**Fuse switch disconnector, four poles, 100 A, for NH000 fuses**

**Who and why**
- Panel builders need one main switch that isolates a machine and carries its fuses.
- Three phases are fused. The neutral is switched but not fused.

**Use**
- Worked by a door handle on a 6 mm square shaft, square to the mounting plate; a quarter turn clockwise is ON.
- Contact speed must not depend on the operator.
- At OFF a fuse is dead at both ends, even with back-feed.
- Covers open only at OFF, with a screwdriver. Voltage can be tested first. No switching ON with a cover open.
- With a welded contact the handle must not reach OFF, even at three times the normal force (IEC 60947-3).

**Ratings**
- 100 A, AC-23 at 400 V, 690 V at most, 50 Hz.
- 100 kA with fuses, which let through a 14 kA peak.
- 8 kV impulse: 8 mm clearance.
- Loss: 50 W at most, including 6.6 W per fuse.

**Limits**
- 220 wide, 130 high, 130 mm deep, with fixings; 2 kg.
- 100 N at most on a 65 mm handle. Every stop takes 10 N m at the shaft.
- Dry cabinet, no sealing; V-0 plastics.

**Fits**
- NH000 links: blades 6 × 15, 78.5 long, body 54 × 21, 53 mm deep.
- Copper cables, 10 to 50 mm².
- Flat plate, M5 screws.
- Add-on at the left side, driven by a 7 mm square.

**Volume and making**
- 10,000 a year.
- We mould, press, machine, weld and assemble. Suppliers cast, forge, sinter, extrude, turn, wind springs and plate.

The designer's answer:

**Where the fuse leaves room**

Height decides the layout. A link is 78.5 mm long. With a contact bridge of 21 mm and a terminal of 10 mm in line at each end, the switch would be 140 mm high, and I have 130. So the contacts go behind the fuse.

A single break above the fuse would need half the contacts, but back-feed would keep the lower fuse jaw live. Each pole therefore breaks above and below its fuse, with the same parts at both ends. The neutral is a fourth such pole with a solid copper link in place of jaws.

The moving contact carrier measures 27.6 mm over its guides. That gives 28 mm inside a pole, 2 mm walls and a pitch of 32. Four poles take 128 mm. The mechanism is 38 mm thick. Behind the poles it would bring the depth to about 154 mm, so it stands at their left. With a 2 mm end plate the body is 168 mm wide.

I considered a steel base plate. At 168 × 117 × 2 mm it adds 0.31 kg, would need earthing, and spares none of the moulded walls, which must insulate anyway. The moulded housings carry everything instead, clamped by three M4 tie rods in insulated bores.

**Contacts that a fault tries to lift**

The straps and each pair of bridges have 11.6 × 2.5 = 29 mm² of copper, or 3.4 A/mm². The jaw tails have 15 × 2 = 30 mm².

Each bridge opens two gaps of 4.6 mm, 9.2 mm together. The carrier travels 6.55 mm, so 1.95 mm is left to load the contact spring. At about 11 N/mm its force rises from 22 to 43 N.

At 14 kA I estimate that a pair of bridges is pushed off with 80 N. One wide bridge would see about twice that, because the force follows the square of the current in each contact. Hence two bridges side by side. The spring alone would still lose, so a laminated steel yoke sits behind them and a steel keeper in front. The yoke's legs have 2 × 2.5 × 9 = 45 mm². Saturated at about 1.6 T they pull 46 N. Together that is 89 N against 80, a thin margin.

The tips are silver tin oxide, resistance welded by a fine silver back. Five steel plates at each end split the arcs, and the gas leaves behind them, away from the operator.

**Taking the speed away from the hand**

The handle turns about the front-to-back axis and four carriers must move together. A sliding bar with ramps would need a long window through every phase wall at the contacts. A turning shaft needs only a round hole, and the hub of each plastic cam sleeves it there. Mitre gears, module 2 and 1:1, turn the motion onto a 6 mm square cross shaft.

Two springs on guide rods push on a crank of 16 mm radius and pass dead centre halfway through its 90°. Their force rises from 125 to 283 N. The torque peaks about 30° before dead centre: 2 × 207 N × 11.2 mm = 4.6 N m. With friction I expect 5 N m, or 77 N on the handle.

If the crank drove the cams directly, about half the stroke, 3.3 mm of a 4.6 mm gap, would pass at the speed of the hand. So the crank pins first run free for 35° in slots of a driver plate, and the cam tracks dwell for another 11.5°. At dead centre the carriers have moved about 0.2 mm. The spindle also has 34° of play in the pinion. Past dead centre the springs can run that far ahead of a handle that is held still, enough to make or break the contacts.

The far end of the crank shows in the left wall, with a square recess for the add-on.

**Covers and handle in step**

A lobe on the hub shifts a slider by 4.5 mm in the first 39°. The slider's bar then lies over all four cover latches. If a cover is open, a sprung blocker drops into the bar. A leaf in the slider gives, its shoulder stays under the hub's lug, and the hub stops at about 37°. The contact carriers start only after 75° of hub travel.

Each clear cover has cross-shaped probe openings and a latch that a screwdriver lifts from below.

**Making 10,000 a year**

- Housings, cams, the shaft's bush and lock pieces are injection moulded in PA6-GF30 V0, with 2 mm walls and draft. Each pole splits down its middle, so ribs on both halves hold straps, jaws and arc plates without screws. A one-piece block would have to take all of them from the front. Slides form towers and vents.
- The carriers are moulded in glass-filled polyester, which hardly creeps under the contact springs. The covers are polycarbonate.
- Copper pieces, feet, guide rods, driver, keepers and cages are stamped. Silver plate follows tip welding. The cages are folded, tapped and case hardened.
- The pinion and crank have teeth, pockets and bosses in one piece, which suits metal injection moulding. Spring seats are zinc die castings.
- Shafts are sawn from square bar, one with a turned end. They and the driver are C45, hardened and tempered to about 1100 MPa before plating. Tie rods and crank pins are cold headed.
- Bought: dowels, M6 × 12 set screws, lock nuts, washers and tapping screws.

**Order of assembly**

Tips are welded and plated first. Each carrier closes round its cam, yokes, bridges and springs in a fixture. It goes into the left pole shell with terminals, jaws, arc plates and cover, and the right shell is pressed on. The mechanism is built at OFF and greased, since dry cams could stall the springs. Poles and end plate are stacked on the cross shaft and tied. Interlock bar, spindle, slider, hub, cap and feet come last.

**Check against the brief**

Three changes named below, a deeper foot on the lock slider, a steel core in the carriers, and stronger contact springs or thicker yokes, have still to be worked out and are not in the model that follows. All three hold up its release.

- Size: 198 × 117 × 116 mm over feet, towers and hub, within 220 × 130 × 130. Met.
- Mass: declared 1.8 kg; the pieces add up to about 1.4 kg; the limit is 2. Met.
- Fuse links: 54 mm from the bay floor to the nearest point of the cover, for a link of 53. Met.
- Cables: the clamp opens to 12 × 9.6 mm and closes to 1 mm. Met for size up to 50 mm² stranded or 35 mm² flexible; the grip is to be tested.
- Mounting: slots for M5 on 187 × 86.6 mm. Met. The 6 mm shaft and 7 mm add-on drive fit. Met.
- Handle force: about 77 N of the 100 allowed. Met by this sum; friction is to be measured.
- Quarter turn, fuse dead at both ends, cover lock and probe openings: met by the geometry, to be cycled on samples.
- Independent speed: met for making and for parting the contacts. On opening, a handle held still at dead centre lets the springs run on to 45 − 34 = 11°. The gaps then stand at about 4.3 mm of 4.6 until it moves on, as the tracks' corner at 11.5° is rounded; breaking in that position is to be tested. With 30° of play and tracks that act 4° earlier, they would stop at 2.6 mm. Switching ON, the handle has 45 − 34 = 11° left after dead centre; backlash and friction take part of that, so it is to be checked that the springs still pass over.
- 10 N m at every stop: to be tested. At ON the hub's lug brings 10 N m / 6.9 mm = 1.45 kN onto about 31 mm² of hood and cap, or 46 MPa. With a cover open, the slider's foot presses on the hood with about 90 MPa and takes the hub's lug at about 145, which is the weakest place. Moist PA6-GF30 bears only about 100, so it is missed there: the foot and its block on the hood must be twice as deep, for about 73 and 45 MPa, and the cap must make room: inside, it is 1.4 mm too narrow for so deep a foot at ON. At OFF the hand's 10 N m and the springs' 3.6 reach the left shell through gears and crank, with 13.6 N m / 16 mm = 0.85 kN at the crank's arms; the pressure there and the load on the teeth are still to be worked out.
- Welded contact: the hub stops some 29° short of OFF. The hand's 10 N m plus some 3.5 from the springs pulls the carrier with about 0.82 kN, and its waist sees about 97 MPa if both ends are welded. At three times the normal force, or with one end welded, it would not hold by my sums. Missed until the carriers are strengthened as below and a type test confirms it. The square hole of a soft driver may also bruise, and 3 × 5 + 3.5 = 18.5 N m shears the cross shaft at 18.5 N m / (0.208 × 6³ mm³) = 412 MPa, more than C45 bears unhardened. Hence driver, cross shaft and spindle are hardened; with a yield point of about 900 MPa they bear 0.58 × 900 = 520 in shear. The carriers need a steel core in the waist, worked out for that torque and one welded end; the core must leave the 8 mm clearance. The driver's hole, hub and dowels are still to be checked for the same load.
- 8 kV: 9.2 mm between tips at each bridge, an estimated 8.1 by the shortest way over the arc plates. Tolerances can use up that 0.1 mm over the required 8, so the clearance isn't shown: they must be added up, and the plates reshaped if it falls short. The impulse test and the creepage between poles are open.
- 100 A, AC-23 and 100 kA: to be type tested, with the thin 89 to 80 N margin in mind. Tip wear of 9 N / 11 N/mm = 0.8 mm uses it up, so stronger contact springs or thicker yokes must be worked out first.
- Loss: estimated 42 W, of which 20 are the fuses. To be measured.
- V-0 plastics: housing and covers are V0 grades. The carrier compound's rating is to be confirmed. The shaft's bush is moulded in the cams' PA6-GF30 V0, since acetal is not V-0.

design.py (build123d, millimetres) builds the pieces and their assembly, and ends with product, the parts list, where each made piece names the folder of its shop programs. Its other words: bodies: what moves as one, the first standing still; joins: how the copies of a body hold; joints: a tree, each at 0 in the pose drawn; after: joints that move first; holds_by: the pair that keeps a setting, or hand, or load; stops: copies that meet at the end of a range; loops: pins that close a linkage; couples: gears, screws, belts and cables; followers: pushed along until they touch; springs: their two ends; order: each copy with the way it comes from, and how far; show: about six seconds of the product at work; stands: false if it is held, hung or bolted down; mounted: what a wall, door or bench holds; pushed: stays until it is moved on; limbs: a latch, tab or flap that bends as part of its piece; yearly: how many are made in a year; spec: the ratings, loads, sizes and flows of such a product; tools: tool points with their payload. Part 1 of 2:

FILE: design.py
"""Four-pole 100 A switch disconnector for NH000 fuses, drawn at OFF.

Pole and mechanism pieces have their origin on the cross shaft: x along it, y to the back, z up.
"""
from functools import cache
from math import acos, asin, cos, degrees, hypot, pi, radians, sin, sqrt, tan

from build123d import *


X, Y, Z = Vector(1, 0, 0), Vector(0, 1, 0), Vector(0, 0, 1)
ADD, CUT = Mode.ADD, Mode.SUBTRACT
DRAFT, CAST_DRAFT = 0.6, 1.5

# Pole housing
POLES, PITCH, WALL = 4, 32, 2
HALF = PITCH / 2
INNER = HALF - WALL
FACE, BROW, RIM, BACK = -72, -68, -60, 27.5  # cover face, its base, the mouth of the bay, the back
BAY_TOP, BAY_END, BODY_TOP, ROOF = 49, -19.5, 46.5, 44.4
POLE = [(RIM, BAY_TOP), (BAY_END, BAY_TOP), (BAY_END, BODY_TOP), (BACK, BODY_TOP)]
TOWER_HALF, TOWER_TOP = 9, 58.5
TOWER = [(-12, 57.5), (-1, TOWER_TOP), (14, TOWER_TOP), (22, 55.5)]
FIN = [(-26, 45), (-25, 50.5), (-22.5, 53), (-11.5, 53), (-5, 45)]
HOOK = [(-23, 47), (-23, 49.5), (-20.5, 49.5), (-20.5, 54), (-18.5, 56.3), (-14, 57), (-13, 55), (-15.5, 53.6), (-15.5, 49.5), (-13, 49.5), (-13, 47)]
HOOK_T = 1.8
VENT_W = 2
VENTS = [(3.4, -55, -33), (3.4, -29, -22.5), (7.5, -55, -44), (7.5, -40, -22.5), (11.6, -55, -44), (11.6, -40, -22.5)]  # x, from y, to y
LOW_VENTS = [(7.5, -48.5, -22.5), (11.6, -48.5, -22.5)]
GAS_VENTS = [(10.5, 16), (18, 23.5)]  # behind the arc plates, on the left only, a whole pitch from the next phase's
CABLE_MOUTH = (12.8, 0.5, 14.2)  # wide, from y, to y
TIES = [(-11, 41.5), (-11, -41.5), (22.5, 0)]
TIE_D, TIE_BORE, TIE_BOSS, TIE_L, SLEEVE_L, TRAP_DEEP = 4, 4.4, 7.6, 165, 10, 11
TIE_WIRE, TIE_THREAD, TIE_SOCKET = 3.55, 14, (2.5, 1.6)  # ISO 2936 key: across flats, deep
TIE_HEAD = [(TIE_WIRE / 2, -0.2), (TIE_WIRE / 2 + 0.2, 0), (3.5, 0), (3.5, 2), (2.9, 2.6), (0, 2.6)]
STACK_PEGS, STACK_PEG_D, STACK_HOLE_D = [(-5, 26.5), (-5, -26.5)], 3, 3.15
BAY_PEGS, BAY_PEG_D = [(-42, 44.3), (-29.2, -45)], 2.2
LAP, LAP_L = [(-7.55, 27), (-6.45, 27), (-6.45, 38), (-5.6, 40), (-6.7, 40), (-7.55, 38.2)], 3

# Current path; the fixed contacts stand on the plane y = 0
BAR_T, BAR_R, BAR_W, LUG_W, LUG_Z = 2.5, 2, 11.6, 18, (35.2, 38.6)
TIP_D, TIP_T, TIP_BACKING, TIP_X, TIP_SPAN = 4.5, 1.8, 0.04, 3, 16
BRIDGE_Z, BRIDGE_L, GAP, WIPE_ROOM = 26.5, 21, 4.6, 2.3
BRIDGE_Y = 2 * TIP_T + GAP
IRON_T, IRON_L, YOKE_W, YOKE_GAP = 2.5, 9, 19.4, 0.15
YOKE_Y = BRIDGE_Y + BAR_T + IRON_T
JAW_T, JAW_R, TAIL_W = 2, 1.6, 15
JAW_Y, JAW_Z, JAW_W, RISER_Z, TAIL_END = -10.5, 28.5, 8.2, 12, 21.3  # IEC 60269-2 NH000: jaws 57 apart, 5 open for blades 6 x 15
JAW_LEG = [(11.6, 1), (3.35, 20), (5.1, 26.8)]
TAIL = [(RISER_Z, JAW_T / 2), (RISER_Z, JAW_Y + JAW_T / 2), (TAIL_END, JAW_Y + JAW_T / 2)]
CLIP_T, CLIP_R, CLIP_W = 0.8, 3.3, 8
CLIP_ARM = [(14.8, -0.5), (5.55, 18.2)]
FLOOR = -14.4
ARC_T, ARC_FROM, ARC_NOTCH, ARC_TO = 0.8, 7.1, 12.2, 15.7  # from the middle of the bridges
ARC_PLATES = [(3.2, 1), (5.4, 1), (7.6, 1), (2.1, -1), (4.3, -1)]  # y, and the outer or inner break
CAGE_T, CAGE_R, CAGE_W, CAGE_H, TUNNEL, CAGE_TRAVEL = 1.5, 0.8, 15, 9.6, 9.6, 8.6  # IEC 60947-1 gauge A9; clamps 10 to 50 mm2
CAGE_DEEP = BAR_T + TUNNEL + 0.3
CAGE_SIDE = (CAGE_W - CAGE_T) / 2
CAGE = [(-5.1, CAGE_DEEP + 1.5 * CAGE_T), (CAGE_SIDE, CAGE_DEEP + 1.5 * CAGE_T), (CAGE_SIDE, CAGE_T / 2), (-CAGE_SIDE, CAGE_T / 2),
        (-CAGE_SIDE, CAGE_DEEP + 2.5 * CAGE_T + 0.05), (6, CAGE_DEEP + 2.5 * CAGE_T + 0.05)]
TERMINAL_Y, TERMINAL_Z, TERMINAL_D, TERMINAL_PITCH, TERMINAL_L = 1.5, 51, 6, 1, 12
CAGE_BACK = TERMINAL_Y + BAR_T + TUNNEL + CAGE_T
STRAP = [(-BAR_T / 2, 2 * BRIDGE_Z - TAIL_END), (-BAR_T / 2, 40.7), (TERMINAL_Y + BAR_T / 2, 44.6), (TERMINAL_Y + BAR_T / 2, TERMINAL_Z + CAGE_H / 2)]
CONTACT_SPRING = dict(wire=1.2, outer=9, active_coils=3.5, free_length=12, fitted_length=10)

# Drive; teeth, pins, journals, cam tracks, carrier grooves and lock slider get PTFE grease
SQUARE, THROW, HANDLE_PLAY, FREE_TRAVEL = 6, 90, 34, 35
CAM_D, CAM_T, DOWEL_D, DOWEL_L, DOWEL_Y, STROKE = 11.6, 6, 3, 14, 15.25, 6.55
TRACK = [*[(DOWEL_Y, a) for a in (-1, 5, 11.5)], (13.5, 18), (11.9, 24.5), (DOWEL_Y - GAP, 30.5), (9.55, 41), *[(DOWEL_Y - STROKE, a) for a in (52, 58)]]  # radius, angle
CHEEK_X, CHEEK_OUT, CHEEK_HALF, TONGUE_W = 8.2, 11.6, 6.7, 2.4
WAIST, WAIST_R = (DOWEL_Y - 2.75, DOWEL_Y + 3.6), 6.5
SEAT_Y = YOKE_Y + CONTACT_SPRING["fitted_length"]
RIB_X, OPENER_Z, OPENER_Y = CHEEK_OUT + 0.2, 8.6, 6.5
OPENING_SPRING = dict(wire=0.4, outer=3.4, active_coils=18, free_length=22, fitted_length=round(SEAT_Y - OPENER_Y, 2))
OPENER_X = INNER - 0.1 - OPENING_SPRING["outer"] / 2
MODULE, TEETH, TOE, HEEL, GEAR_R = 2, 14, 10.8, 17, 15.3
CRANK_R, ANCHOR_R, DEAD_CENTRE = 16, 45, 86
PIN_D, PIN_STEP, PIN_BORE, PIN_IN, PIN_OUT, PIN_BOSS = 5.05, 5.8, 5, 11.2, 11.5, 9
ROD_T, ROD_SHOULDER, ROD_TAIL = 2, 4.6, 4.6
COLLAR_X = ROD_T / 2 + 0.2
PIN_PROFILE = [(0, -PIN_IN), (PIN_D / 2 - 0.4, -PIN_IN), (PIN_D / 2, 0.8 - PIN_IN), (PIN_D / 2, -COLLAR_X), (PIN_STEP / 2, -COLLAR_X), (PIN_STEP / 2, COLLAR_X), (3.7, COLLAR_X),
               (4, COLLAR_X + 0.3), (4, COLLAR_X + 1.7), (3.7, COLLAR_X + 2), (PIN_D / 2, COLLAR_X + 2), (PIN_D / 2, PIN_OUT - 0.4), (PIN_D / 2 - 0.4, PIN_OUT), (0, PIN_OUT)]
SEAT_DROP, SEAT_WAIST, TRUNNION_D, TRUNNION_X = 2.6, -5, 5, 7.3
DRIVER_X, DRIVER_T, LOBE_W, SLOT_W, SLOT_SHORT = 8, 3, 12, 5.9, 1.4  # each end of a slot is drawn in by so many degrees
STUB_D, STUB_L, STUB_CHAMFER, BUSH_D = 5.9, 12, 0.5, 12.6
PINION_D, SPINDLE = 12, (-61.3, -9.5)

POLE_RIBS = {  # how near the seam they end: from y, to y, from z, to z
    0: [(FLOOR, JAW_Y - JAW_T - 0.05, 0, JAW_Z - 1),  # floor of the bay, the stop for the fuse
        (-9.4, -7.6, TAIL_END - 1.8, 39),  # behind the jaw
        (-BAR_T - 1.85, -BAR_T - 0.05, 32.7, ROOF + 1)],  # backs the terminal strap
    LUG_W / 2 - 1.8: [(-3, 1.7, LUG_Z[0] - 1.7, LUG_Z[0] - 0.05), (-3, 1.7, LUG_Z[1] + 0.05, LUG_Z[1] + 1.7), (0.05, 1.7, LUG_Z[0] - 1, LUG_Z[1] + 1)],  # round its lugs
    TAIL_W / 2 + 0.15: [(-13.2, -9.8, 16.4, 18), (-13.2, -9, JAW_Z - 3.4, JAW_Z - 1.8), (-7, -5.4, RISER_Z - 1.8, RISER_Z + 1.8)],  # ledges for the jaw
    OPENER_X - 1.6: [(OPENER_Y - 1.3, OPENER_Y, OPENER_Z - 1.4, OPENER_Z + 1.4)],  # seat of the opening spring
    RIB_X: [*[(-3, BACK - 1, BRIDGE_Z + s * (TONGUE_W / 2 + 0.1), BRIDGE_Z + s * (TONGUE_W / 2 + 2.1)) for s in (1, -1)],  # carrier groove
            *[(3, BACK - 1, OPENER_Z + s * 1.8, OPENER_Z + s * 3.3) for s in (1, -1)],  # channel of the opening spring
            (1.5, 9.8, BRIDGE_Z + ARC_FROM - 1.6, ROOF + 1), (0.6, OPENER_Y - 0.1, 6, BRIDGE_Z - ARC_FROM + 1.6)],  # combs for the arc plates
}

# Mechanism housing
MECH_LEFT, MECH_RIGHT = 22, 16  # from the spindle
MECH_W, MECH_MID = MECH_LEFT + MECH_RIGHT, (MECH_RIGHT - MECH_LEFT) / 2
SHAFT_L = MECH_RIGHT + POLES * PITCH - DRIVER_X - 0.5
JOINT, BULKHEAD, HOOD_FRONT, HOOD_TOP = -25, -20, -63, 49
MECH = [(JOINT, HOOD_TOP), (-23, 53), (-12, 53), (10, 50.6), (16, 48.2), (BACK, 48)]
RECESS, RECESS_DEEP = [(-12.5, 60), (-12.5, 53.5), (-1, 47.5), (-3.5, 29.5), (15, 22.5), (18, 30), (18, 60)], 10
MECH_PEGS, POST_CORE = [(y, z) for y in (-15.8, 23) for z in (26, -26)], 11
HOOD_LUG = (-22.6, -20.4, 9, 15)
COUPLING_D, COUPLING_SQUARE = 25, 7
HUB_D, HUB_FRONT, COLLAR_D, COLLAR_H, SPIGOT_D = 13, -83.5, 20, 6, 13
LOCK_TRAVEL, SLIDER_Y, LOBE_Y = 4.5, (-66.1, -63.2), -70
LOBE_R, LOBE_NOSE, LOBE_ANGLE = 9.6, 1.4, 82
LUG_R, LUG_FLANK, LUG_TOP, BAULK = 11.3, 6.4, 4.5, 40  # its flank lies level once the hub has turned by BAULK
TAB_R, TAB_T, TAB_HALF = 14.5, 2.8, 5
SLIDER, LOCK_PEG = (-19.5, 9, -35.5, 15.3), (-11.3, 0.7, -43.85, -33)
SHOULDER, ANVIL_X, ANVIL_Z = [(SLIDER[1], -6), (5.7, -6), (2, -10.6), (2, -16), (-15, -16)], 3.5, (-31.5, -23)
LEAF_SLIT = [(-15.5, 16), (-17.4, -8), (-15.5, -31), (-14.3, -31), (-14.3, 16)]
LOCK_SPRING = dict(wire=0.6, outer=5, active_coils=10, free_length=22, fitted_length=17)
LOCK_SPRING_AT = (-11, HOOD_FRONT - 2.6, SLIDER[3] + 2.8)
LOCK_POST_X, EAR_TOP = LOCK_SPRING_AT[0] + LOCK_SPRING["fitted_length"], LOCK_SPRING_AT[2] + 2.6
LOCK_BAR, BAR_NECK, NOTCH_Z = (-57, -51, -45.3, -41.5), -54.3, -43.5
LIP_Z, LIP_H = 34, 3
CAP_SCREWS = [(MECH_MID + x, -43.8) for x in (-14, 14)]
CAP_SEAT, CAP_WALL, WELL_D, KNOCKOUT = -64.8, 1.8, 7.5, (MECH_MID, 42.2)
CAP_PAD, CAP_NOTCH = (MECH_MID - 17.6, MECH_MID + 17.6, -15.5, 15.5), (MECH_MID + 15.5, MECH_RIGHT, 31, 35.5)
CAP_HOOKS, BARB_Y, BARB_TIP, BARB_Z = (MECH_MID - 11, MECH_MID + 11), -53.5, -51.3, 46.3
SCREW_D, SCREW_L, PILOT_D = 3.5, 9.5, 2.9

# Fuse cover
COVER_WALL, COVER_TOP, COVER_BOTTOM, COVER_WIDE, COVER_NARROW = 1.6, 48.5, -47.3, 15.8, 13.7
HINGE, HINGE_D, EAR_R, LOW_EAR = (-63.3, 44.3), 3, 5.3, (-38.5, -29)
PROBE_Z, PROBE_D, SLOT_R, SLOT_STEP = 17.5, 12.5, 20, 4.1
LATCH_W, LATCH_Z, CATCH_Y, CATCH_Z, NOSE_Y = 8, (-46.7, -45.4), -55.1, -48, LOCK_BAR[1] + 1
BLOCKER_L, BLOCKER_HEAD, BLOCKER_T, BLOCKER_Y, BLOCKER_Z, BLOCKER_TRAVEL, BLOCKER_ROOM = 9.5, 2, 3, NOSE_Y - 0.28, -45.25, 4, 0.5
BLOCKER_SPRING = dict(wire=0.4, outer=3, active_coils=16, free_length=14.5, fitted_length=9)

# Feet: slots for M5 screws on a flat mounting plate
FOOT_T, FOOT_R, FOOT_W, FOOT_Z, FOOT_IN, FOOT_SLOT = 1.5, 1, 9.5, 43.3, 5.5, (-15, 7, 5.3)
FOOT_KEY = (FOOT_Z - FOOT_W / 2 - 2.5, FOOT_Z - FOOT_W / 2 - 0.1)
FOOT = [(5, 0.75), (-6, 0.75), (-9, 4.2), (-20.5, 4.2)]


def polar(r, angle):
    return r * cos(radians(angle)), r * sin(radians(angle))


LOBE_AT = polar(LOBE_R - LOBE_NOSE, LOBE_ANGLE)
FINGER = (LOBE_AT[0] + LOBE_NOSE, sqrt(LOBE_R**2 - (LOBE_AT[0] + LOBE_NOSE + LOCK_TRAVEL) ** 2))
PIN_ANGLES = [end * DEAD_CENTRE + THROW / 2 for end in (1, -1)]
PINS = [polar(CRANK_R, a) for a in PIN_ANGLES]
ANCHORS = [polar(ANCHOR_R, end * DEAD_CENTRE) for end in (1, -1)]
REACH = hypot(ANCHORS[0][0] - PINS[0][0], ANCHORS[0][1] - PINS[0][1])
ROD_SWING = 2 * degrees(asin(ANCHOR_R * sin(radians(THROW / 2)) / REACH))
TOGGLE_SPRING = dict(wire=2.2, outer=14, active_coils=6, free_length=33.5, fitted_length=round(REACH - ROD_SHOULDER - SEAT_DROP, 2))


def side(x):
    """A sketch plane whose axes are y and z."""
    return Plane.YZ.offset(x)


def front(y):
    """A sketch plane whose axes are x and z."""
    return Plane.XZ.offset(-y)


def pull(way, mode=ADD, draft=DRAFT):
    """Extrudes the last sketch by a vector, its walls drawn in by the draft."""
    bodies = []
    for body in extrude(amount=way.length, dir=way.normalized(), mode=Mode.PRIVATE).solids():
        root, *walls, _ = body.faces().sort_by(Axis((0, 0, 0), way))
        bodies.append(body.draft(walls, Plane(root.center(), z_dir=way), draft) if draft else body)
    add(bodies, mode=mode)


def rect(u0, u1, v0, v1, r=0, mode=ADD):
    with Locations(((u0 + u1) / 2, (v0 + v1) / 2)):
        RectangleRounded(abs(u1 - u0), abs(v1 - v0), r, mode=mode) if r else Rectangle(abs(u1 - u0), abs(v1 - v0), mode=mode)


def discs(d, *places, mode=ADD):
    with Locations(*places or [(0, 0)]):
        Circle(d / 2, mode=mode)


def outline(points, r=0, mode=ADD):
    with BuildSketch() as shape:
        area = sum(a[0] * b[1] - a[1] * b[0] for a, b in zip(points, points[1:] + points[:1]))
        Polygon(*(points if area > 0 else points[::-1]), align=None)
        if r:
            fillet(shape.vertices(), r)
    add(shape.sketch, mode=mode)


def strip(points, t, r):
    """The section of a bent strip, from its centre line and inside radius."""
    with BuildLine() as line:
        FilletPolyline(*points, radius=r + t / 2)
    trace(line.line, t)


def and_below(points=None):
    """Completes an upper half: the points if given, else the sketch."""
    return points + [(u, -v) for u, v in points[::-1]] if points else mirror(about=Plane.XZ)


def and_left(points):
    return [(-u, v) for u, v in points[::-1]] + points


def shield(mid, half, apex, r):
    """The raised panel of cap and covers: straight sides, arched ends."""
    corner = apex - r + sqrt(r * r - half * half)
    with BuildLine() as line:
        for s in (1, -1):
            ThreePointArc((mid - half, s * corner), (mid, s * apex), (mid + half, s * corner))
            Line((mid + s * half, -corner), (mid + s * half, corner))
    make_face(line.edges())


def curved_slots(mid, lowest, width):
    for k in range(3):
        with BuildLine() as arc:
            CenterArc((mid, lowest + k * SLOT_STEP - SLOT_R), SLOT_R, 64, 52)
        SlotArc(arc.edge(), width)


# ---------------------------------------------------------------- poles


@cache
def tower():
    with BuildPart() as block:
        with BuildSketch(Plane.XY.offset(ROOF)):
            rect(-TOWER_HALF - 0.15, TOWER_HALF + 0.15, TOWER[0][0] - 0.15, TOWER[-1][0] + 0.15)
        pull(Z * 15)
        with BuildSketch(side(-HALF)):
            outline([(-13, ROOF), (-13, TOWER[0][1]), *TOWER[1:3], (23, TOWER[3][1]), (23, ROOF)])
        pull(X * PITCH, Mode.INTERSECT, 0)
        fillet(block.edges().filter_by_position(Axis.Z, ROOF + 1, 60), 0.8)
    return block.part


@cache
def pole_body(s):
    """The outside of a pole shell; s is 1 for the right one, -1 for the left."""
    with BuildPart() as body:
        with BuildSketch(side(s * HALF)):  # fin beside the tower
            outline(FIN)
        pull(X * s * -2.5, draft=0)
        with BuildSketch(Plane.XY.offset(TOWER_TOP)):
            rect(0, s * (INNER - 0.1), RIM, BACK)
        pull(Z * -15, CUT)
        add(tower())
        mirror(about=Plane.XY)
        split(bisect_by=Plane.YZ, keep=Keep.TOP if s > 0 else Keep.BOTTOM)
        for way, draft in ((-INNER, DRAFT), (WALL, 0)):
            with BuildSketch(side(s * INNER)):
                outline(and_below(POLE))
            pull(X * s * way, draft=draft)
        with BuildSketch(side(s * INNER)):  # ears that hold the cover
            rect(HINGE[0] - EAR_R, RIM + 6, HINGE[1] - EAR_R, BAY_TOP, 4.6)
            rect(FACE + 1.5, RIM + 4, *LOW_EAR, 2)
        pull(X * s * WALL, draft=0)
    return body.part


@cache
def pole_openings(s):
    """Air slots of the bay, gas vents of the arc chambers, cable mouths."""
    with BuildPart() as openings:
        for end in (1, -1):
            with BuildSketch(Plane.XY.offset(end * (BAY_TOP + 0.5))):
                for x, y0, y1 in VENTS if end > 0 else LOW_VENTS:
                    rect(s * x - VENT_W / 2, s * x + VENT_W / 2, y0, y1, 0.6)
            pull(Z * (-3 if end > 0 else 7.6))
            if s < 0:
                with BuildSketch(Plane.XY.offset(end * (ROOF - 0.2))):
                    for y0, y1 in GAS_VENTS:
                        rect(1 - INNER, -1 - TOWER_HALF, y0, y1, 0.6)
                pull(Z * end * 3, draft=0)
            with BuildSketch(Plane.XY.offset(end * TOWER_TOP)):
                rect(-CABLE_MOUTH[0] / 2, CABLE_MOUTH[0] / 2, *CABLE_MOUTH[1:], 2)
            pull(Z * -end * 2.6, draft=10)
    return openings.part


def foot_pilots(x):
    with BuildSketch(front(BACK)) as holes:
        discs(PILOT_D, (x, FOOT_Z), (x, -FOOT_Z))
    return extrude(holes.sketch, SCREW_L - FOOT_T + 0.5, mode=Mode.PRIVATE)


def foot_keys():
    """Ledges on the back that keep the feet from turning."""
    rect(BACK - 1, BACK + 1.2, *FOOT_KEY)
    and_below()


def pole_shell(s):
    wall, seam, out = side(s * INNER), side(0), X * s
    with BuildPart() as shell:
        add(pole_body(s))
        with BuildSketch(seam):  # bay and switch chamber, open at the front for the cover
            outline([(RIM - 9, BAY_TOP + 1), (RIM + 2, BAY_TOP + 1), (RIM + 2, BAY_TOP - WALL), (BAY_END - WALL, BAY_TOP - WALL), (BAY_END - WALL, ROOF),
                     (BACK - WALL, ROOF), (BACK - WALL, -ROOF), (BAY_END - WALL, -ROOF), (BAY_END - WALL, WALL - BAY_TOP), (RIM - 9, WALL - BAY_TOP)])
        pull(out * INNER, CUT)
        for top, ribs in POLE_RIBS.items():
            with BuildSketch(wall):
                for rib in ribs:
                    rect(*rib)
                if top == 0:  # a channel between the tails of the jaws, the pillar that each wraps round, the tie rod sleeves
                    rect(JAW_Y + 0.05, 3, 1.05 - RISER_Z, RISER_Z - 1.05, 1.8)
                    rect(JAW_Y + 1.85, 4, 2.85 - RISER_Z, RISER_Z - 2.85, 0.6, CUT)
                    rect(0.9, 4, -RISER_Z, RISER_Z, mode=CUT)
                    rect(JAW_Y + 0.05, -JAW_T - 0.05, RISER_Z + 1.05, TAIL_END - 0.3, 1.8)
                    rect(JAW_Y + 1.85, -JAW_T - 1.85, RISER_Z + 2.85, TAIL_END - 2.1, 0.6, CUT)
                    discs(9, TIES[0])
                    discs(TIE_BOSS, (WAIST[1] + 0.25 + TIE_BOSS / 2, 0))
                and_below()
            pull(out * (top - INNER))
        with BuildSketch(side(s * RIB_X)):  # slots for the arc plates
            for y, way in ARC_PLATES:
                rect(y - 0.1, y + ARC_T + 0.1, BRIDGE_Z + way * (ARC_FROM - 0.1), BRIDGE_Z + way * (ARC_TO + 0.1))
            and_below()
        pull(out * (INNER - RIB_X), CUT, 0)
        with BuildSketch(seam):  # pocket for the cage, and coring behind it
            rect(TERMINAL_Y - TERMINAL_L - 0.2, CAGE_BACK + 0.2, TERMINAL_Z - CAGE_H / 2 - 0.2, TERMINAL_Z + CAGE_H / 2 + 0.2)
            rect(CAGE_BACK + 1.9, 20.2, BODY_TOP + 1.5, 54.3, 0.6)
            and_below()
        pull(out * (CAGE_W / 2 + 0.2), CUT)
        with BuildSketch(seam):  # slots for the straps
            outline([(TERMINAL_Y - 1.4, ROOF - 0.3), (TERMINAL_Y - 0.1, ROOF + 1), (TERMINAL_Y - 0.1, BODY_TOP), (TERMINAL_Y + BAR_T + 0.1, BODY_TOP), (TERMINAL_Y + BAR_T + 0.1, ROOF - 0.3)])
            and_below()
        pull(out * (BAR_W / 2 + 0.15), CUT)
        with BuildSketch(wall):  # a tunnel for the blocker, and a boss for the upper peg
            rect(LOCK_BAR[1] + 0.3, BAY_PEGS[1][0] + 2.7, WALL - BAY_TOP - 0.5, NOTCH_Z + 1.4)
            rect(BAY_PEGS[0][0] - 1, BAY_PEGS[0][0] + 1, BAY_PEGS[0][1], BAY_TOP - 1)
            discs(BAY_PEG_D + 2.8, BAY_PEGS[0])
        pull(out * -INNER)
        heel = BLOCKER_Y + BLOCKER_L
        tunnel = [(LOCK_BAR[1], heel, LATCH_W / 2 + 0.15, 0), (heel - BLOCKER_HEAD - BLOCKER_TRAVEL - 0.05, heel + BLOCKER_ROOM + 0.05, LATCH_W / 2 + 1.15, 0),
                  (heel, heel + BLOCKER_SPRING["fitted_length"], BLOCKER_SPRING["outer"] + 0.3, 0.9 * (s > 0))]
        for y0, y1, deep, lip in tunnel:  # the spring lies in the left shell; the right one is only cored there
            with BuildSketch(seam):
                rect(y0, y1, WALL - BAY_TOP + lip, NOTCH_Z - lip)
            pull(out * deep, CUT)
        with BuildSketch(seam):  # a lead-in and a window for the cover's barb; a screwdriver lifts it from below
            outline([(RIM - 1, 0.5 - BAY_TOP), (RIM + 3, 2.5 - BAY_TOP), (RIM - 1, 2.5 - BAY_TOP)])
            rect(CATCH_Y - 0.2, LOCK_BAR[1], -BAY_TOP - 1, -BAY_TOP + WALL + 1)
        pull(out * (LATCH_W / 2 + 0.6), CUT)
        with BuildSketch(seam):  # round pegs crush the flats of square holes, and keep the bay shut
            with Locations(*BAY_PEGS):
                Circle(BAY_PEG_D / 2 + 0.06) if s > 0 else RectangleRounded(BAY_PEG_D, BAY_PEG_D, 0.5)
        pull(X * (-2.7 if s > 0 else -3), ADD if s > 0 else CUT, 0)
        with BuildSketch(front(TOWER[0][0] - 1)):  # key holes, smaller than the terminal screws
            discs(5.6, (0, TERMINAL_Z), (0, -TERMINAL_Z))
        pull(Y * 3, CUT, 15)
        with BuildSketch(wall):  # cam bearing, hinge pin
            discs(CAM_D + 3.6)
            discs(HINGE_D, HINGE)
        pull(out * -2)
        with BuildSketch(side(s * HALF)):
            discs(CAM_D)
            rect(LOCK_BAR[0] - 0.2, LOCK_BAR[1] + 0.2, LOCK_BAR[2] - 0.15, LOCK_BAR[3] + 0.15)
        pull(out * -2 * WALL, CUT, 0)
        with BuildSketch(side(s * HALF)):  # half the seat of a shroud hook
            outline(HOOK)
            offset(amount=0.1, kind=Kind.INTERSECTION)
            rect(HOOK[0][0] + 3, HOOK[-1][0] - 3, HOOK[0][1] - 0.7, HOOK[0][1])  # clears its gate
            and_below()
        pull(out * -(HOOK_T / 2 + 0.05), CUT, 0)
        with BuildSketch(seam):  # the sleeves telescope, which keeps the rods far from the cages
            discs(6.7 if s > 0 else 6.9, *TIES[:2])
        pull(X * -SLEEVE_L if s > 0 else X * -(SLEEVE_L + 0.3), ADD if s > 0 else CUT)
        with BuildSketch(side(s * HALF)):
            discs(STACK_PEG_D if s > 0 else STACK_HOLE_D, *STACK_PEGS)
        pull(X * (WALL - 0.2 if s > 0 else WALL), ADD if s > 0 else CUT, 0)
        if s > 0:  # bosses for the feet
            with BuildSketch(wall):
                rect(BACK - 10.8, BACK - 1, FOOT_Z - 3.4, ROOF + 1, 1)
                and_below()
            pull(out * -5)
            with BuildSketch(wall):
                foot_keys()
            pull(out * -6.5)
            with BuildSketch(wall):
                foot_keys()
            pull(out * WALL, draft=0)
            add(foot_pilots(HALF + WALL - FOOT_IN), mode=CUT)
            for way, draft in ((INNER, -DRAFT), (-LAP_L, DRAFT)):  # a tongue laps the seam between terminal strap and jaw
                with BuildSketch(seam):
                    outline(LAP)
                    if way > 0:
                        rect(LAP[0][0] - 0.8, LAP[4][0], LAP[0][1], LAP[4][1])
                    and_below()
                pull(X * way, draft=draft)
        with BuildSketch(side(s * HALF)):
            discs(TIE_BORE, *TIES)
        pull(out * -(HALF + SLEEVE_L), CUT, -DRAFT)
        add(pole_openings(s), mode=CUT)
    return shell.part


def make_pole_shell_left():
    return pole_shell(-1)


def make_pole_shell_right():
    return pole_shell(1)


def make_shroud_hook():
    with BuildPart() as hook:
        with BuildSketch(side(-HOOK_T / 2)):
            outline(HOOK)
            fillet([v for v in vertices() if v.Y > 53], 1)
        extrude(amount=HOOK_T)
    return hook.part


def make_end_plate():
    with BuildPart() as plate:
        with BuildSketch(side(0)):
            rect(FIN[0][0], BACK, -BODY_TOP, BODY_TOP, 1)
            outline(FIN)
            and_below()
            discs(TIE_BORE, *TIES, mode=CUT)
            discs(STACK_HOLE_D, *STACK_PEGS, mode=CUT)
        extrude(amount=WALL)
    return plate.part


@cache
def cover_body(inset=0):
    """The outside of a fuse cover, or with an inset the room in it."""
    wide, narrow, waists = COVER_WIDE, COVER_NARROW, (HINGE[1] - EAR_R - 0.6, LOW_EAR[1] + 0.8, LOW_EAR[0] - 0.8)
    edge = [(narrow, COVER_TOP), (narrow, waists[0]), (wide, waists[0]), (wide, waists[1]), (narrow, waists[1]), (narrow, waists[2]), (wide, waists[2]), (wide, COVER_BOTTOM)]
    with BuildPart() as body:
        with BuildSketch(front(RIM)):
            outline(and_left(edge))
            if inset:
                offset(amount=-inset, kind=Kind.INTERSECTION)
        pull(Y * (BROW + inset - RIM), draft=1)
        fillet(body.edges().filter_by(Axis.X).group_by(Axis.Y)[0].group_by(Axis.Z)[-1], 2.2 - inset)
        with BuildSketch(front(BROW + inset)):
            shield(0, narrow - 0.3 - inset, 46.1 - inset, SLOT_R + 0.5 - inset)
        pull(Y * (FACE - BROW), draft=7)
        fillet(body.edges().group_by(Axis.Y)[0], 0.4 if inset else 0.8)
        with BuildSketch(front(FACE + inset)):  # dimples that guide a test probe
            discs(PROBE_D + 1.5 * inset, (0, PROBE_Z), (0, -PROBE_Z))
        pull(Y * 2, CUT, 25)
    return body.part


def hinge_holes():
    with BuildSketch(side(0)) as hole:
        discs(HINGE_D + 0.25, HINGE)
    return extrude(hole.sketch, HALF, both=True, mode=Mode.PRIVATE)


def make_fuse_cover():
    with BuildPart() as cover:
        add(cover_body())
        add(cover_body(COVER_WALL), mode=CUT)
        with BuildSketch(front(FACE)):
            for width, height in ((9.6, 1.4), (1.4, 9.6)):
                rect(-width / 2, width / 2, PROBE_Z - height / 2, PROBE_Z + height / 2)
            rect(-0.9, 0.9, 24.6, 27, 0.8)
            and_below()
            curved_slots(0, 33.8, 2.1)
        pull(Y * 4, CUT, 0)
        add(hinge_holes(), mode=CUT)
        with BuildSketch(front(RIM)):  # this gap frees the latch
            rect(-LATCH_W / 2 - 1.2, LATCH_W / 2 + 1.2, -COVER_TOP - 1, LATCH_Z[1])
        pull(Y * (BROW + COVER_WALL - RIM), CUT, 0)
        with BuildSketch(front(BROW + COVER_WALL)):  # latch
            rect(-LATCH_W / 2, LATCH_W / 2, *LATCH_Z)
        pull(Y * (NOSE_Y - BROW - COVER_WALL))
        with BuildSketch(side(0)):
            rect(CATCH_Y, NOSE_Y - 1, CATCH_Z, LATCH_Z[0] + 0.4)
        extrude(amount=LATCH_W / 2 - 0.5, both=True)
        with BuildSketch(side(0)):  # the barb's ramp runs up to the nose
            outline([(CATCH_Y + 0.6, CATCH_Z), (NOSE_Y, LATCH_Z[1] - 0.7), (NOSE_Y, CATCH_Z)])
        extrude(amount=LATCH_W / 2, both=True, mode=CUT)
    return cover.part


def make_cam():
    """Its track dwells at OFF, closes the gap steeply, loads the contact springs gently and dwells at ON."""
    track = [polar(*point) for point in TRACK]
    with BuildPart() as cam:
        with BuildSketch(side(0)):  # the web backs the wall that the contacts load
            outline([polar(5, 150), polar(10.5, 62), polar(14.2, 42), polar(16.2, 24), polar(17, 5), polar(15, -6), polar(10.5, -6), polar(5, -60)])
        pull(X * 2.2, draft=0)
        with BuildSketch(side(0)):
            for a, b in zip(track, track[1:]):
                SlotCenterPoint((Vector(a) + Vector(b)) / 2, b, DOWEL_D + 3.1)
        pull(X * CAM_T / 2, draft=0)
        with BuildSketch(side(0)):
            strip(track, DOWEL_D + 0.12, 1)
            discs(DOWEL_D + 0.12, track[0], track[-1])
        pull(X * CAM_T / 2, CUT, 0)
        with BuildSketch(side(0)):  # the hub sleeves the shaft from pole to pole
            discs(CAM_D)
        pull(X * (HALF - 0.25))
        with BuildSketch(side(0)):
            Rectangle(SQUARE + 0.06, SQUARE + 0.06)
        pull(X * HALF, CUT, -DRAFT)
        mirror(about=Plane.YZ)
    return cam.part


def make_carrier_half():
    """Two of these, face to face on the dowel, make one contact carrier; the grooves of the shells keep them together."""
    keeper, cup = BRIDGE_Y - IRON_T, CONTACT_SPRING["outer"] / 2 + 0.25
    nose, tail = keeper - 2.8, SEAT_Y + 1.8
    with BuildPart() as half:
        with BuildSketch(side(CHEEK_X)):
            outline(and_below([(WAIST[0], BRIDGE_Z - CHEEK_HALF), (nose + 2, BRIDGE_Z - CHEEK_HALF), (nose, BRIDGE_Z - IRON_L / 2), (nose, BRIDGE_Z + IRON_L / 2),
                               (nose + 2, BRIDGE_Z + CHEEK_HALF), (tail, BRIDGE_Z + CHEEK_HALF)]))
            discs(2 * WAIST_R, (WAIST[1] + WAIST_R, 0), mode=CUT)
        pull(X * (CHEEK_OUT - CHEEK_X))
        with BuildSketch(side(CHEEK_X)):  # windows for the keepers
            rect(keeper - 0.05, BRIDGE_Y + 0.05, BRIDGE_Z - IRON_L / 2 - 0.15, BRIDGE_Z + IRON_L / 2 + 0.15)
            and_below()
        pull(X * (CHEEK_OUT - CHEEK_X), CUT)
        with BuildSketch(side(CHEEK_X)):  # the legs of the yokes slide in these
            rect(BRIDGE_Y - 1, YOKE_Y + WIPE_ROOM, BRIDGE_Z - IRON_L / 2 - 0.15, BRIDGE_Z + IRON_L / 2 + 0.15)
            and_below()
        pull(X * (YOKE_W / 2 + 0.2 - CHEEK_X), CUT, 0)
        with BuildSketch(side(CHEEK_X)):  # the spine bears the handle's pull on a welded contact
            outline(and_below([(WAIST[0], 13), (WAIST[0] + 0.8, 15), (WAIST[0] + 0.8, BRIDGE_Z - cup - 0.3), (WAIST[1], BRIDGE_Z - cup - 0.3)]))
        pull(X * (CAM_T / 2 + 0.3 - CHEEK_X))
        with BuildSketch(side(CHEEK_OUT)):  # and a rib backs it at the waist
            rect(WAIST[0] + 2.2, WAIST[1] - 0.1, -5, 5)
        pull(X * (INNER - 0.4 - CHEEK_OUT))
        with BuildSketch(side(CHEEK_X)):  # cups for the contact springs
            rect(YOKE_Y + WIPE_ROOM, tail, BRIDGE_Z - CHEEK_HALF, BRIDGE_Z + CHEEK_HALF)
            and_below()
        pull(X * -CHEEK_X)
        with BuildSketch(front(SEAT_Y + 0.08).rotated((0, 0, -1))):  # the floor of a cup leans by the draft
            discs(2 * cup, (0, BRIDGE_Z), (0, -BRIDGE_Z))
        extrude(amount=SEAT_Y - YOKE_Y - 2, mode=CUT)
        with BuildSketch(side(CHEEK_OUT)):  # groove for the opening spring
            rect(0, SEAT_Y, OPENER_Z - 1.8, OPENER_Z + 1.8)
            and_below()
        pull(X * (OPENER_X - 1.9 - CHEEK_OUT), CUT, 0)
        with BuildSketch(side(CHEEK_OUT)):  # guide tongues, and the lug that the opening spring presses on
            rect(nose + 0.5, tail - 0.1, BRIDGE_Z - TONGUE_W / 2, BRIDGE_Z + TONGUE_W / 2)
            rect(SEAT_Y, tail - 0.1, OPENER_Z - 1.4, OPENER_Z + 1.4)
            and_below()
        pull(X * (INNER - 0.2 - CHEEK_OUT), draft=0)
        with BuildSketch(side(DOWEL_L / 2 + 0.1)):  # blind, so that the dowel is shut in
            discs(DOWEL_D + 0.04, (DOWEL_Y, 0))
        pull(X * -DOWEL_L / 2, CUT, -DRAFT)
    return half.part


def make_terminal_strap():
    with BuildPart() as strap:
        with BuildSketch(side(0)):
            strip(STRAP, BAR_T, BAR_R)
        extrude(amount=BAR_W / 2, both=True)
        with BuildSketch(front(0)):
            rect(-LUG_W / 2, LUG_W / 2, *LUG_Z, 0.6)
        extrude(amount=BAR_T)
    return strap.part


def make_bridge():
    """Two lie side by side and share the current, which halves the force that a fault lifts them with."""
    edge = BAR_W / 4
    with BuildPart() as bridge:
        with BuildSketch():
            shoulder = CHEEK_X - 0.15 - TIP_X
            outline(and_below([(-edge, BRIDGE_L / 2), (edge - 0.3, BRIDGE_L / 2), (shoulder, CHEEK_HALF), (shoulder, IRON_L / 2 + 0.1), (edge, IRON_L / 2 + 0.1)]), 0.3)
        extrude(amount=BAR_T)
    return bridge.part


def make_yoke():
    """Rocks on its spring to press both bridges alike; a fault current draws it to the keeper, and so holds them shut."""
    with BuildPart() as yoke:
        with BuildSketch(side(0)):
            rect(-YOKE_W / 2, YOKE_W / 2, 0, IRON_T + BAR_T - YOKE_GAP, 0.3)
            rect(IRON_T - YOKE_W / 2, YOKE_W / 2 - IRON_T, IRON_T, YOKE_W, 1.2, CUT)
        extrude(amount=IRON_L / 2, both=True)
    return yoke.part


def make_keeper():
    """Lies across the carrier in front of the bridges, and lifts them off on opening."""
    with BuildPart() as keeper:
        with BuildSketch():
            RectangleRounded(2 * CHEEK_OUT - 0.2, IRON_L, 0.5)
        extrude(amount=IRON_T)
    return keeper.part


def make_fuse_jaw():
    with BuildPart() as jaw:
        with BuildSketch(front(JAW_Z)):
            strip(and_left(JAW_LEG), JAW_T, JAW_R)
        extrude(amount=-JAW_W)
        with BuildSketch(side(0)):
            strip([(JAW_Z, JAW_T / 2), *TAIL], JAW_T, JAW_R)
        extrude(amount=TAIL_W / 2, both=True)
    return jaw.part


def make_neutral_link():
    with BuildPart() as link:
        with BuildSketch(side(0)):
            strip(and_left(TAIL), JAW_T, JAW_R)
        extrude(amount=TAIL_W / 2, both=True)
    return link.part


def make_jaw_spring():
    with BuildPart() as clip:
        with BuildSketch(front(0)):
            strip(and_left(CLIP_ARM), CLIP_T, CLIP_R)
        extrude(amount=CLIP_W / 2, both=True)
    return clip.part


def make_contact_tip():
    """Silver tin oxide on a backing of fine silver, which takes the weld."""
    with BuildPart() as tip:
        Cylinder(TIP_D / 2, TIP_T, align=(Align.CENTER, Align.CENTER, Align.MIN))
        chamfer(tip.edges().sort_by(Axis.Z)[-1], 0.3)
    return tip.part


def make_arc_plate():
    with BuildPart() as plate:
        with BuildSketch():
            outline(and_left([(5.9, ARC_NOTCH), (8.5, ARC_FROM), (INNER - 0.2, ARC_FROM), (INNER - 0.2, ARC_TO)]), 0.5)
        extrude(amount=ARC_T)
    return plate.part


def make_terminal_cage():
    """A folded, hardened loop; its ends lap, and are tapped together."""
    with BuildPart() as cage:
        with BuildSketch(front(0)):
            strip(CAGE, CAGE_T, CAGE_R)
        extrude(amount=CAGE_H / 2, both=True)
        with Locations((0, 0, CAGE_DEEP + 2 * CAGE_T)):
            Cylinder(TERMINAL_D / 2, 3 * CAGE_T, mode=CUT)
    return cage.part


def coil(spring):
    with BuildPart() as tube:
        with BuildSketch():
            discs(spring["outer"])
            discs(spring["outer"] - 2 * spring["wire"], mode=CUT)
        extrude(amount=spring["fitted_length"])
    return tube.part


def make_contact_spring():
    return coil(CONTACT_SPRING)


def make_opening_spring():
    return coil(OPENING_SPRING)


def make_blocker_spring():
    return coil(BLOCKER_SPRING)


def make_blocker():
    """Springs into the interlock bar's notch unless the latch of a shut cover holds it back."""
    with BuildPart() as blocker:
        with BuildSketch(Plane.XY.offset(-BLOCKER_T / 2)):
            rect(-LATCH_W / 2, LATCH_W / 2, 0, BLOCKER_L, 0.3)
            rect(-LATCH_W / 2 - 1, LATCH_W / 2 + 1, BLOCKER_L - BLOCKER_HEAD, BLOCKER_L)
        extrude(amount=BLOCKER_T)
        with BuildSketch(side(0)):  # the face overhangs by 20 degrees, and so presses the latch into its window
            outline([(0, 0.5), (0, -BLOCKER_T / 2), (2 * tan(radians(20)), -BLOCKER_T / 2)])
        extrude(amount=LATCH_W / 2, both=True, mode=CUT)
    return blocker.part


# ---------------------------------------------------------------- mechanism


def make_toggle_spring():
    return coil(TOGGLE_SPRING)


def make_lock_spring():
    return coil(LOCK_SPRING)


def recesses(inset=0):
    outline(RECESS)
    fillet([v for v in vertices() if v.Y < 50], 2.5)
    if inset:
        offset(amount=inset)
    and_below()


def nut_pockets():
    with Locations(*TIES):
        RegularPolygon(3.7, 6, major_radius=False, rotation=30)


@cache
def mech_hollows():
    """What the left shell has sunk into its outer face: two recesses, and traps for the tie rod nuts."""
    with BuildPart() as hollows:
        with BuildSketch(side(-MECH_LEFT)):
            recesses()
        pull(X * RECESS_DEEP, draft=3)
        with BuildSketch(side(-MECH_LEFT)):
            nut_pockets()
        pull(X * TRAP_DEEP)
    return hollows.part


def mech_shell(s, depth):
    inner, out = depth - WALL, X * s
    floor = depth - RECESS_DEEP - 1 if s < 0 else inner
    with BuildPart() as shell:
        for way, draft in ((-inner, DRAFT), (WALL, 0)):
            with BuildSketch(side(s * inner)):
                outline(and_below(MECH))
                fillet([v for v in vertices() if v.X > JOINT], 1.5)
            pull(out * way, draft=draft)
        if s < 0:
            fillet([e for e in shell.edges().group_by(Axis.X)[0] if e.center().Y > JOINT], 1)
        with BuildSketch(side(0)) as room:
            outline(and_below(MECH))
            offset(amount=-WALL - 0.1, kind=Kind.INTERSECTION)
            rect(JOINT - 1, BULKHEAD, WALL - HOOD_TOP, HOOD_TOP - WALL)
            rect(BULKHEAD, -HEEL, -60, 60, mode=CUT)
        pull(out * inner, CUT)
        if s < 0:  # walls round the recesses and nut traps
            with BuildSketch(side(-inner)):
                recesses(WALL + 0.3)
                discs(12, *TIES)
                with BuildSketch(mode=Mode.INTERSECT):
                    outline(and_below(MECH))
                    offset(amount=-1, kind=Kind.INTERSECTION)
            pull(X * (RECESS_DEEP - 0.5))
            with BuildSketch(side(-inner)):
                discs(11.6, *TIES)
                rect(BACK - 1.2, 2 * BACK, -9, 9, mode=CUT)
            pull(X * TRAP_DEEP)
        with BuildSketch(side(s * inner)):
            discs(TIE_BOSS, *TIES)
            discs(6, *MECH_PEGS)
        pull(out * -inner)
        with BuildSketch(side(s * floor)):  # bearings of the spring seats
            discs(TRUNNION_D + 4.4, *ANCHORS)
        pull(out * (TRUNNION_X - floor))
        with BuildSketch(side(s * TRUNNION_X)):
            discs(TRUNNION_D + 0.2, *ANCHORS)
        pull(out * 3, CUT, 0)
        with BuildSketch(front(BULKHEAD - 1)):
            discs(PINION_D + 0.25)
        pull(Y * 5, CUT, 0)
        with BuildSketch(side(s * depth)):
            rect(*HOOD_LUG)
            and_below()
        pull(out * -WALL, CUT, 0)
        with BuildSketch(side(s * depth)):
            discs(TIE_BORE, *TIES)
        pull(out * -depth, CUT, -DRAFT)
        with BuildSketch(side(s * depth)):  # the posts are cored
            discs(3, *MECH_PEGS)
        pull(out * -POST_CORE, CUT)
    return shell.part


def stops(width, from_y):
    """Shoulders that wrap the ends of two arms of this width at OFF and at ON."""
    discs(2 * CRANK_R + PIN_BOSS - 1.6)
    discs(COUPLING_D + 2, mode=CUT)
    rect(from_y, BACK, -ANCHOR_R, ANCHOR_R, mode=Mode.INTERSECT)
    for off in PIN_ANGLES:
        outline([(0, 0), polar(ANCHOR_R, off), polar(ANCHOR_R, off - THROW)], mode=CUT)
        for pin in (polar(CRANK_R, off), polar(CRANK_R, off - THROW)):
            SlotCenterPoint(Vector(pin) / 2, pin, width, mode=CUT)
    fillet(vertices(), 0.5)
    rect(0, CRANK_R + 1.2, width / 2 - 7.4, 7.4 - width / 2, 1.2, CUT)  # coring


def make_mechanism_shell_left():
    inner = MECH_LEFT - WALL
    with BuildPart() as shell:
        add(mech_shell(-1, MECH_LEFT))
        for from_y, high, draft in ((JOINT, 2.7, 0), (0, inner - COLLAR_X - 0.2, DRAFT)):  # the rear stop meets the whole length of the crank's bosses
            with BuildSketch(side(-inner)):
                stops(PIN_BOSS, from_y)
            pull(X * high, draft=draft)
        for way in (8.5, -0.9):
            with BuildSketch(side(-inner - 0.1)):
                foot_keys()
            pull(X * way)
        with BuildSketch(side(-inner)):  # bosses for the feet
            rect(BACK - 9, BACK - 1, FOOT_Z - 3.4, FOOT_Z + 4)
            and_below()
        pull(X * 7)
        add(foot_pilots(FOOT_IN - MECH_LEFT), mode=CUT)
        add(mech_hollows(), mode=CUT)
        with BuildSketch(side(-MECH_LEFT)):
            discs(COUPLING_D)
        pull(X * WALL, CUT, 0)
        with BuildSketch(side(0)):
            discs(2.6, *MECH_PEGS)
        pull(X * (POST_CORE + WALL - MECH_LEFT), CUT)
    return shell.part


def make_mechanism_shell_right():
    with BuildPart() as shell:
        add(mech_shell(1, MECH_RIGHT))
        with BuildSketch(side(MECH_RIGHT - WALL)):  # stop for the driver
            stops(LOBE_W - 0.5, 0)
        pull(X * (DRIVER_X - MECH_RIGHT + WALL))
        with BuildSketch(side(MECH_RIGHT - WALL)):  # bearing of the shaft's bush, and thrust ring for the driver
            discs(BUSH_D + 4)
        pull(X * (DRIVER_X + DRIVER_T + 0.2 - MECH_RIGHT + WALL))
        with BuildSketch(side(MECH_RIGHT)):
            discs(BUSH_D + 0.2)
        pull(X * -5, CUT, 0)
        with BuildSketch(side(0)):
            discs(2.45, *MECH_PEGS)
        pull(X * -3)
        with BuildSketch(side(MECH_RIGHT)):
            discs(STACK_PEG_D, *STACK_PEGS)
        pull(X * (WALL - 0.2), draft=0)
    return shell.part


@cache
def hood_body(inset=0):
    with BuildPart() as body:
        with BuildSketch(front(JOINT)):
            rect(inset - MECH_LEFT, MECH_RIGHT - inset, inset - HOOD_TOP, HOOD_TOP - inset, 2.6 - inset)
        pull(Y * (HOOD_FRONT + inset - JOINT))
    return body.part


@cache
def hood_openings():
    """A label recess and the windows for the cap's hooks on top; the hole for the interlock bar on the right."""
    with BuildPart() as openings:
        with BuildSketch(Plane.XY.offset(HOOD_TOP - 0.9)):
            rect(MECH_MID - 5, MECH_MID + 5, -38, -29, 0.6)
        pull(Z * 2, draft=0)
        with BuildSketch(Plane.XY.offset(HOOD_TOP - 2.6)):
            for x in CAP_HOOKS:
                rect(x - 2, x + 2, BARB_Y - 0.1, BARB_TIP + 0.2)
        pull(Z * 3, draft=0)
        with BuildSketch(side(MECH_RIGHT - 2.6)):
            rect(BAR_NECK - 0.2, LOCK_BAR[1] + 0.2, LOCK_BAR[2] - 0.15, LOCK_BAR[3] + 0.2)
        pull(X * 3, draft=0)
    return openings.part


def hub_stop(length):
    """The block that the hub's lug meets at ON, backed by two ribs; hood and cap have one each."""
    with Locations(Rot(0, 0, BAULK - THROW) * Pos(0, -LUG_FLANK)):
        rect(4.5, 10, -length, 0)
        rect(6.2, 8.3, -length, -4, mode=CUT)


def make_hood():
    inside = HOOD_FRONT + WALL
    with BuildPart() as hood:
        add(hood_body())
        add(hood_body(WALL), mode=CUT)
        for s in (1, -1):  # ribs run out into lugs, which the shells close over
            wall = MECH_MID + s * (MECH_W / 2 - WALL)
            with BuildSketch(front(inside)):
                rect(wall - s * 2.3, wall + s * 0.8, HOOD_LUG[2] - 0.3, HOOD_LUG[3] + 0.3)
                and_below()
            pull(Y * (JOINT - inside))
            with BuildSketch(side(wall - s * 1.85)):
                rect(JOINT - 1, HOOD_LUG[1] - 0.1, HOOD_LUG[2] + 0.1, HOOD_LUG[3] - 0.1)
                and_below()
            pull(X * s * 1.7, draft=0)
            with BuildSketch(side(wall - s * 0.15)):
                rect(HOOD_LUG[0] + 0.1, HOOD_LUG[1] - 0.1, HOOD_LUG[2] + 0.1, HOOD_LUG[3] - 0.1)
                and_below()
            pull(X * s * 1.3, draft=0)
            with BuildSketch(front(HOOD_FRONT)):  # lips that locate the cap
                rect(wall - s * 0.2, wall + s * 1.55, -LIP_Z, LIP_Z)
            pull(Y * -LIP_H, draft=0)
        with BuildSketch(front(inside)):  # hub bearing, screw bosses
            discs(SPIGOT_D + 4)
            discs(7, *CAP_SCREWS)
        pull(Y * 6.5)
        with BuildSketch(front(HOOD_FRONT)):  # guides of the lock slider
            rect(WALL - MECH_LEFT, MECH_RIGHT - WALL, EAR_TOP + 0.15, EAR_TOP + 2.9)
            for x0, x1 in ((SLIDER[0], LOCK_PEG[0] - 0.8), (LOCK_PEG[1] + LOCK_TRAVEL + 0.9, SLIDER[1] + LOCK_TRAVEL)):
                rect(x0, x1, SLIDER[2] - 2.9, SLIDER[2] - 0.15)
        pull(Y * -3, draft=0)
        with BuildSketch(front(HOOD_FRONT)):  # an anvil backs the slider's shoulder, and a block stops the hub at ON
            rect(ANVIL_X, MECH_RIGHT - WALL, ANVIL_Z[0] + 0.15, ANVIL_Z[1] - 0.15)
            rect(ANVIL_X + 3, MECH_RIGHT - 2 * WALL, ANVIL_Z[0] + 2, ANVIL_Z[1] - 4, 0.5, CUT)
            hub_stop(6)
        pull(Y * -3)
        with BuildSketch(front(HOOD_FRONT)):  # seat of its spring
            rect(LOCK_POST_X, LOCK_POST_X + 2, SLIDER[3] + 0.15, EAR_TOP + 1)
        pull(Y * -5.2)
        with BuildSketch(front(HOOD_FRONT)):
            discs(SPIGOT_D + 0.25)
            discs(PILOT_D, *CAP_SCREWS)
        pull(Y * 9, CUT, 0)
        with BuildSketch(front(HOOD_FRONT)):  # air behind the cap's slots, and ways for its hooks
            rect(MECH_MID - 10.5, MECH_MID + 10.5, 24, 38, 2)
            rect(MECH_MID - 9, MECH_MID + 9, -44.5, ANVIL_Z[1], 1)
            rect(ANVIL_X - 1.5, MECH_RIGHT, ANVIL_Z[0] - 0.5, 0, 1, CUT)
            for x in CAP_HOOKS:
                rect(x - 3.4, x + 3.4, 44, HOOD_TOP - WALL - 0.4)
        pull(Y * WALL, CUT, 0)
        add(hood_openings(), mode=CUT)
    return hood.part

@cache
def cap_body(inset=0):
    """The outside of the front cap, or with an inset the room in it."""
    edge = inset + 0.4
    with BuildPart() as body:
        with BuildSketch(front(HOOD_FRONT)):
            rect(edge - MECH_LEFT, MECH_RIGHT - edge, edge - HOOD_TOP, HOOD_TOP - edge, 2.3 - inset)
        pull(Y * (BROW + inset - HOOD_FRONT), draft=1)
        if not inset:
            fillet(body.edges().group_by(Axis.Y)[0], 0.7)
        with BuildSketch(front(BROW + inset)):
            shield(MECH_MID, 17.7 - 0.7 * inset, 47.6 - 0.7 * inset, 22 - 0.7 * inset)
        pull(Y * (FACE - BROW), draft=25)
        with BuildSketch(front(FACE)):  # notch in the right edge
            rect(*CAP_NOTCH)
            if inset:
                offset(amount=0.7 * inset)
        pull(Y * (BROW + inset - FACE), CUT)
        with BuildSketch(front(HOOD_FRONT if inset else FACE)):  # wells for the screws
            discs(WELL_D + 1.5 * inset, *CAP_SCREWS)
        pull(Y * (FACE - HOOD_FRONT if inset else CAP_SEAT - FACE), CUT, -DRAFT if inset else DRAFT)
        if not inset:
            with BuildSketch(front(BROW)):  # the face is wider beside the hub
                rect(*CAP_PAD)
            pull(Y * (FACE - BROW), draft=3)
            with BuildSketch(front(FACE)):
                discs(COLLAR_D + 0.6)
            pull(Y * -COLLAR_H, draft=4)
            fillet(body.edges().group_by(Axis.Y)[0], 1)
    return body.part


@cache
def lip_room():
    """The notches in the cap's skirt that the hood's lips fill."""
    with BuildPart() as room:
        with BuildSketch(front(HOOD_FRONT)):
            rect(-MECH_LEFT - 1, MECH_RIGHT + 1, -LIP_Z - 0.4, LIP_Z + 0.4)
        pull(Y * -(LIP_H + 0.2), draft=5)
    return room.part


def tab(room=0):
    """The lock tab's outline, an arc about the hub; with room, its window."""
    with BuildSketch(mode=Mode.PRIVATE) as shape:
        discs(2 * (TAB_R + room))
        rect(-2 * TAB_R, -4, -TAB_HALF - room, TAB_HALF + room, mode=Mode.INTERSECT)
        if not room:
            discs(2 * SLOT_R, (SLOT_R + TAB_T - TAB_R, 0), mode=CUT)
            fillet(shape.vertices(), 0.9)
    return shape.sketch
